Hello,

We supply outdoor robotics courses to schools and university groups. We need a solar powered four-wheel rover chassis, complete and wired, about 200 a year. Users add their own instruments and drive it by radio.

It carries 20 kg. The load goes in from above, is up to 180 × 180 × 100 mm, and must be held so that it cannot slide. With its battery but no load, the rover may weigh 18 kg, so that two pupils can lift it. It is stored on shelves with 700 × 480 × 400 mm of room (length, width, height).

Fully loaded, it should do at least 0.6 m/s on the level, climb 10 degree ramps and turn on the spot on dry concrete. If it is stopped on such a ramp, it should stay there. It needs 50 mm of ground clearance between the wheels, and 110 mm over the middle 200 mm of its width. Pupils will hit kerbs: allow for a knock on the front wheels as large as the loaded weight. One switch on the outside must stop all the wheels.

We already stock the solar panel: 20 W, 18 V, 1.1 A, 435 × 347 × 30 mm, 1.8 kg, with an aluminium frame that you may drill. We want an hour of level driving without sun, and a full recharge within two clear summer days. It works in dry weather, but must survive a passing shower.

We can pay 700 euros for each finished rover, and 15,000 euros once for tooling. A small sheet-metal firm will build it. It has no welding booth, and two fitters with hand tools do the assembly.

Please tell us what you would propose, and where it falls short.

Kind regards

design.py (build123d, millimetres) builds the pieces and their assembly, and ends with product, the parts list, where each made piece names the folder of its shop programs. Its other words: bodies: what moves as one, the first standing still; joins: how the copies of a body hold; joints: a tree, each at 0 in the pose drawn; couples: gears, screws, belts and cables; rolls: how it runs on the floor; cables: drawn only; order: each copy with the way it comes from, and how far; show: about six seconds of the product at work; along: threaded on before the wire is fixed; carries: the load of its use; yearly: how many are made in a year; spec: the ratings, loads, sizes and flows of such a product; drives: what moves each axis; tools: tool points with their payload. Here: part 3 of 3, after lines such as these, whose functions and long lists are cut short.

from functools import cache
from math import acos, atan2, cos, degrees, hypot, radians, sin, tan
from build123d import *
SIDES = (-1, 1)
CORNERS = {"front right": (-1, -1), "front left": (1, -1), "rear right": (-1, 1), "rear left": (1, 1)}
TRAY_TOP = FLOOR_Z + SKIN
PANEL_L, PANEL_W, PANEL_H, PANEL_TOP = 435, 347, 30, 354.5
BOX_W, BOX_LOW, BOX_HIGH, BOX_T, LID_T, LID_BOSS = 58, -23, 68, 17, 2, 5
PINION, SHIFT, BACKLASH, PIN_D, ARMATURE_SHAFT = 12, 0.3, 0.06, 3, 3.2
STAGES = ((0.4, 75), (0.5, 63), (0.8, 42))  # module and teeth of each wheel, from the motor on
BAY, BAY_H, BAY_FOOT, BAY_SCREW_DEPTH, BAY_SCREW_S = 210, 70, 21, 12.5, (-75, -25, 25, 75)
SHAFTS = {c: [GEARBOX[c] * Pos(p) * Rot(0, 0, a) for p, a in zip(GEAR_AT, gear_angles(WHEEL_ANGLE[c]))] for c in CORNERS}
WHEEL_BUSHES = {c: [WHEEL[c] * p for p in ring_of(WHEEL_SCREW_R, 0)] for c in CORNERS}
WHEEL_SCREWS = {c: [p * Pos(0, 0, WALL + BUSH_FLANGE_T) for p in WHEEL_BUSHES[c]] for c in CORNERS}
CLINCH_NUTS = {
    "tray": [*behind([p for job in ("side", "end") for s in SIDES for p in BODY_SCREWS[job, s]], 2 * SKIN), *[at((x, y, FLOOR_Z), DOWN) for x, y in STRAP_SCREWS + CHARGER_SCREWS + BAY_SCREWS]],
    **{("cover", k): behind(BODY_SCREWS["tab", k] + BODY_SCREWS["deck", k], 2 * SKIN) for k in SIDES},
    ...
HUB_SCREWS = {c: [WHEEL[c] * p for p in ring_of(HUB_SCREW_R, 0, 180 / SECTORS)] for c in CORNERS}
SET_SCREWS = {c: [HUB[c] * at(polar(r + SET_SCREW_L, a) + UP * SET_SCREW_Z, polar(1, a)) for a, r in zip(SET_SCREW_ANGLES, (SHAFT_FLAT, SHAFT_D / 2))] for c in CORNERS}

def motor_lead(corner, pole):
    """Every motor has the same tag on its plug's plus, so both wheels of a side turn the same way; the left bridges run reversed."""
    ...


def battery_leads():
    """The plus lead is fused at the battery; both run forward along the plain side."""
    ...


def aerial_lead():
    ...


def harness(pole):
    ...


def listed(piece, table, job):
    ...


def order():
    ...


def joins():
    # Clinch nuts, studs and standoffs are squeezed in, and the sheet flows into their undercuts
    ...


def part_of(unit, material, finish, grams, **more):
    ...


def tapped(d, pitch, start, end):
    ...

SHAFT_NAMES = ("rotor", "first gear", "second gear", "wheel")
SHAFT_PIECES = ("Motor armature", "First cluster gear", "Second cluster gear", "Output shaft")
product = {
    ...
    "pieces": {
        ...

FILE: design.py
        "Flange nut": part_of("DIN 6926 M5 flanged nylon-insert nut", "steel", "zinc steel", 2, threads=[tapped(5, 0.8, (0, 0, 0), (0, 0, 5.4))]),
        "Frame bolt": {"bought": "ISO4762 M5x12", "finish": "stainless steel"},
        "Lock nut": {"bought": "ISO7040 M5"},
        "Rivet nut": part_of("blind rivet nut M4, flat head", "steel", "zinc steel", 1.4, threads=[tapped(4, 0.7, (0, 0, 0), (0, 0, -10))]),
        "Frame screw": {"bought": "ISO4762 M4x10", "finish": "stainless steel"},
        "Gearbox screw": {"bought": "ISO4762 M4x35", "finish": "stainless steel"},
        "Hub screw": {"bought": "ISO4762 M4x8"},
        "Set screw": {"bought": "ISO4026 M6x12"},
        "Wheel bush": part_of("flanged steel compression limiter M4, 8 x 2.5", "steel", "blackened steel", 1.1),
        "Wheel screw": {"bought": "ISO7380 M4x8", "finish": "blackened steel"},
        "Centre screw": {"bought": "ISO7380 M3x35", "finish": "stainless steel"},
        "Fan stud": {"bought": "STUD M3x18", "finish": "blackened steel"},
        "Fan nut": {"bought": "ISO10511 M3"},
        "Socket screw": {"bought": "ISO7045 M2.5x6"},
        "Socket nut": {"bought": "ISO4032 M2.5"},
        "Standoff": {"bought": "STANDOFF M3x10"},
        "Board screw": {"bought": "ISO7045 M3x6"},
    },
    "bodies": {
        "chassis": ["Floor tray-1"],
        **{f"{c} wheel": [*[f"{piece}-{k + 1}" for piece in ("Output shaft", "Wheel hub", "Wheel disc", "Wheel centre", "Tyre", "Centre screw", "Bearing inner ring", "Wheel bearing inner ring")],
                          *listed("Hub screw", HUB_SCREWS, c), *listed("Set screw", SET_SCREWS, c), *listed("Wheel bush", WHEEL_BUSHES, c),
                          *listed("Wheel screw", WHEEL_SCREWS, c), *listed("Clinch nut", CLINCH_NUTS, c)] for k, c in enumerate(CORNERS)},
        **{f"{c} {shaft}": [f"{piece}-{k + 1}"] for k, c in enumerate(CORNERS) for shaft, piece in zip(SHAFT_NAMES[:3], SHAFT_PIECES)},
    },
    "joins": list(joins()),
    "joints": [{"name": f"{c} {SHAFT_NAMES[n]}", "type": "hinge", "on": "chassis", "moves": f"{c} {SHAFT_NAMES[n]}", "at": list((SHAFTS[c][n] * Pos(0, 0, BOX_T / 2)).position), "axis": [1, 0, 0]} for n in (3, 2, 1, 0) for c in CORNERS],
    "couples": [{"follows": f"{c} {SHAFT_NAMES[n]}", "drive": f"{c} {SHAFT_NAMES[n + 1]}", "ratio": -STAGES[n][1] / PINION, "between": [f"{SHAFT_PIECES[n]}-{k + 1}", f"{SHAFT_PIECES[n + 1]}-{k + 1}"]} for k, c in enumerate(CORNERS) for n in (2, 1, 0)],
    # 8,000 rpm through 114.8:1 is 70 rpm without load. At 0.014 N m/A, 0.6 ohm, 0.4 A idle and 76% in the gears, the rated 4.5 A give 5 N m (12 W in the
    # winding), and the 8.6 A at which each bridge limits its motor give 10. With full payload a wheel needs 0.25 N m on the level (68 rpm), 1.7 up a
    # 10 degree slope, and 3.8, 5 or 7 to turn on the spot at a tyre friction of 0.6, 0.8 or 1.1.
    # There is no friction brake. Stopped, switched off or without supply, each motor is shorted by its relay, and the laden rover creeps down 10 degrees at 15 mm/s.
    "drives": [{"joint": f"{c} wheel", "by": [f"Motor can-{k + 1}", f"Motor armature-{k + 1}"], "rated": 5, "peak": 10, "speed": 420, "brake": False} for k, c in enumerate(CORNERS)],
    "rolls": {"along": [0, -1, 0], "wheels": [[f"{c} wheel", f"Tyre-{k + 1}"] for k, c in enumerate(CORNERS)]},
    # The payload stands in the bay, bolted to its nuts or strapped to its walls
    "tools": [{"on": "Floor tray-1", "at": [0, 0, TRAY_TOP], "payload_kg": 20}],
    "carries": [{"on": ["Floor tray-1"], "newtons": 200}],
    # Rails
    #   battery  12 V 7 Ah lead block, the 30 A fuse at its plus terminal, 4 mm2 to XT60 J1; Q1 to Q4 block a battery that is put on the wrong way round
    #   drives   12 V, 18 A rated, 34 A peak, to the four bridges; the suppressor D1 takes the spikes
    #   logic    12 V 0.5 A, through the 1.1 A fuse F1 and the red switch on XH J3 (0.35 mm2); it feeds the fans, the relays and the converter
    #   3.3 V    0.5 A from the converter U5, for the ESP32 radio controller U6. Under 10.6 V the converter stops, and with it relays, bridges and fans,
    #            until the battery is back at 11.8 V; the rover then draws 0.3 mA
    #   charge   13.8 V 2 A at most, from the charge controller to VH J2 and the 5 A fuse F2 (1 mm2), never switched. The selector feeds the
    #            controller from the 18 V 1.1 A panel, by the socket in the deck, or from an 18 V supply limited to 2 A, by the one in the side plate
    # Loads
    #   motors   4 x 8.6 A peak, each from a bridge of its own (Q7 to Q22, 35 A; their drivers U1 to U4 chop the current by a shunt and shut down on a
    #            short), through a 16 A relay (K1 to K4) and XT30 J4 to J7, 1 mm2 through floor grommets. At rest a relay parts its motor from the bridge and shorts it
    #   stop     on J3 (0.35 mm2). One pole feeds the relays' coils, 0.13 A; the other clears the latch U7, which holds the relays (by Q5) and wakes the bridges.
    #            Closing the switch again starts nothing: the controller, which reads that pole, must set the latch on a new command
    #   fans     2 x 0.08 A, transistor Q6, XH J8 and J9, 0.35 mm2
    #   radio    U6, by its U.FL lead to the aerial under the floor
    #   sensing  the controller reads the battery's voltage, each motor's current and the bridges' fault line; it holds each motor's mean current
    #            to 4.5 A, and drops the latch after 2 s at the limit or 0.5 s without a command. There are no encoders
    "cables": [*[motor_lead(c, pole) for c in CORNERS for pole in SIDES], *battery_leads(), aerial_lead(), *[lead for pole in SIDES for lead in harness(pole)]],
    "order": list(order()),
    "show": [{"move": {"roll": 900}, "seconds": 2.5}, {"move": {"roll": -300}, "seconds": 2.5}, {"move": {"roll": 0}, "seconds": 1}],
    # The loads: a loose payload against the bay's front wall, standing on two wheels across a diagonal, half the laden weight as a knock on a front wheel, and peak torque.
    "spec": {"size": [418, 604, PANEL_TOP], "grams": 15300, "volts": 12,
             "loads": [{"on": "Bay wall-1", "newtons": 200, "way": [0, -1, 0], "at": [0, -BAY / 2, TRAY_TOP + BAY_H / 2]}, {"on": "Tyre-4", "newtons": 175, "way": [0, 0, 1]},
                       {"on": "Tyre-1", "newtons": 175, "way": [0, 1, 0]}, {"joint": "front right wheel", "newton_metres": 10}]},
}
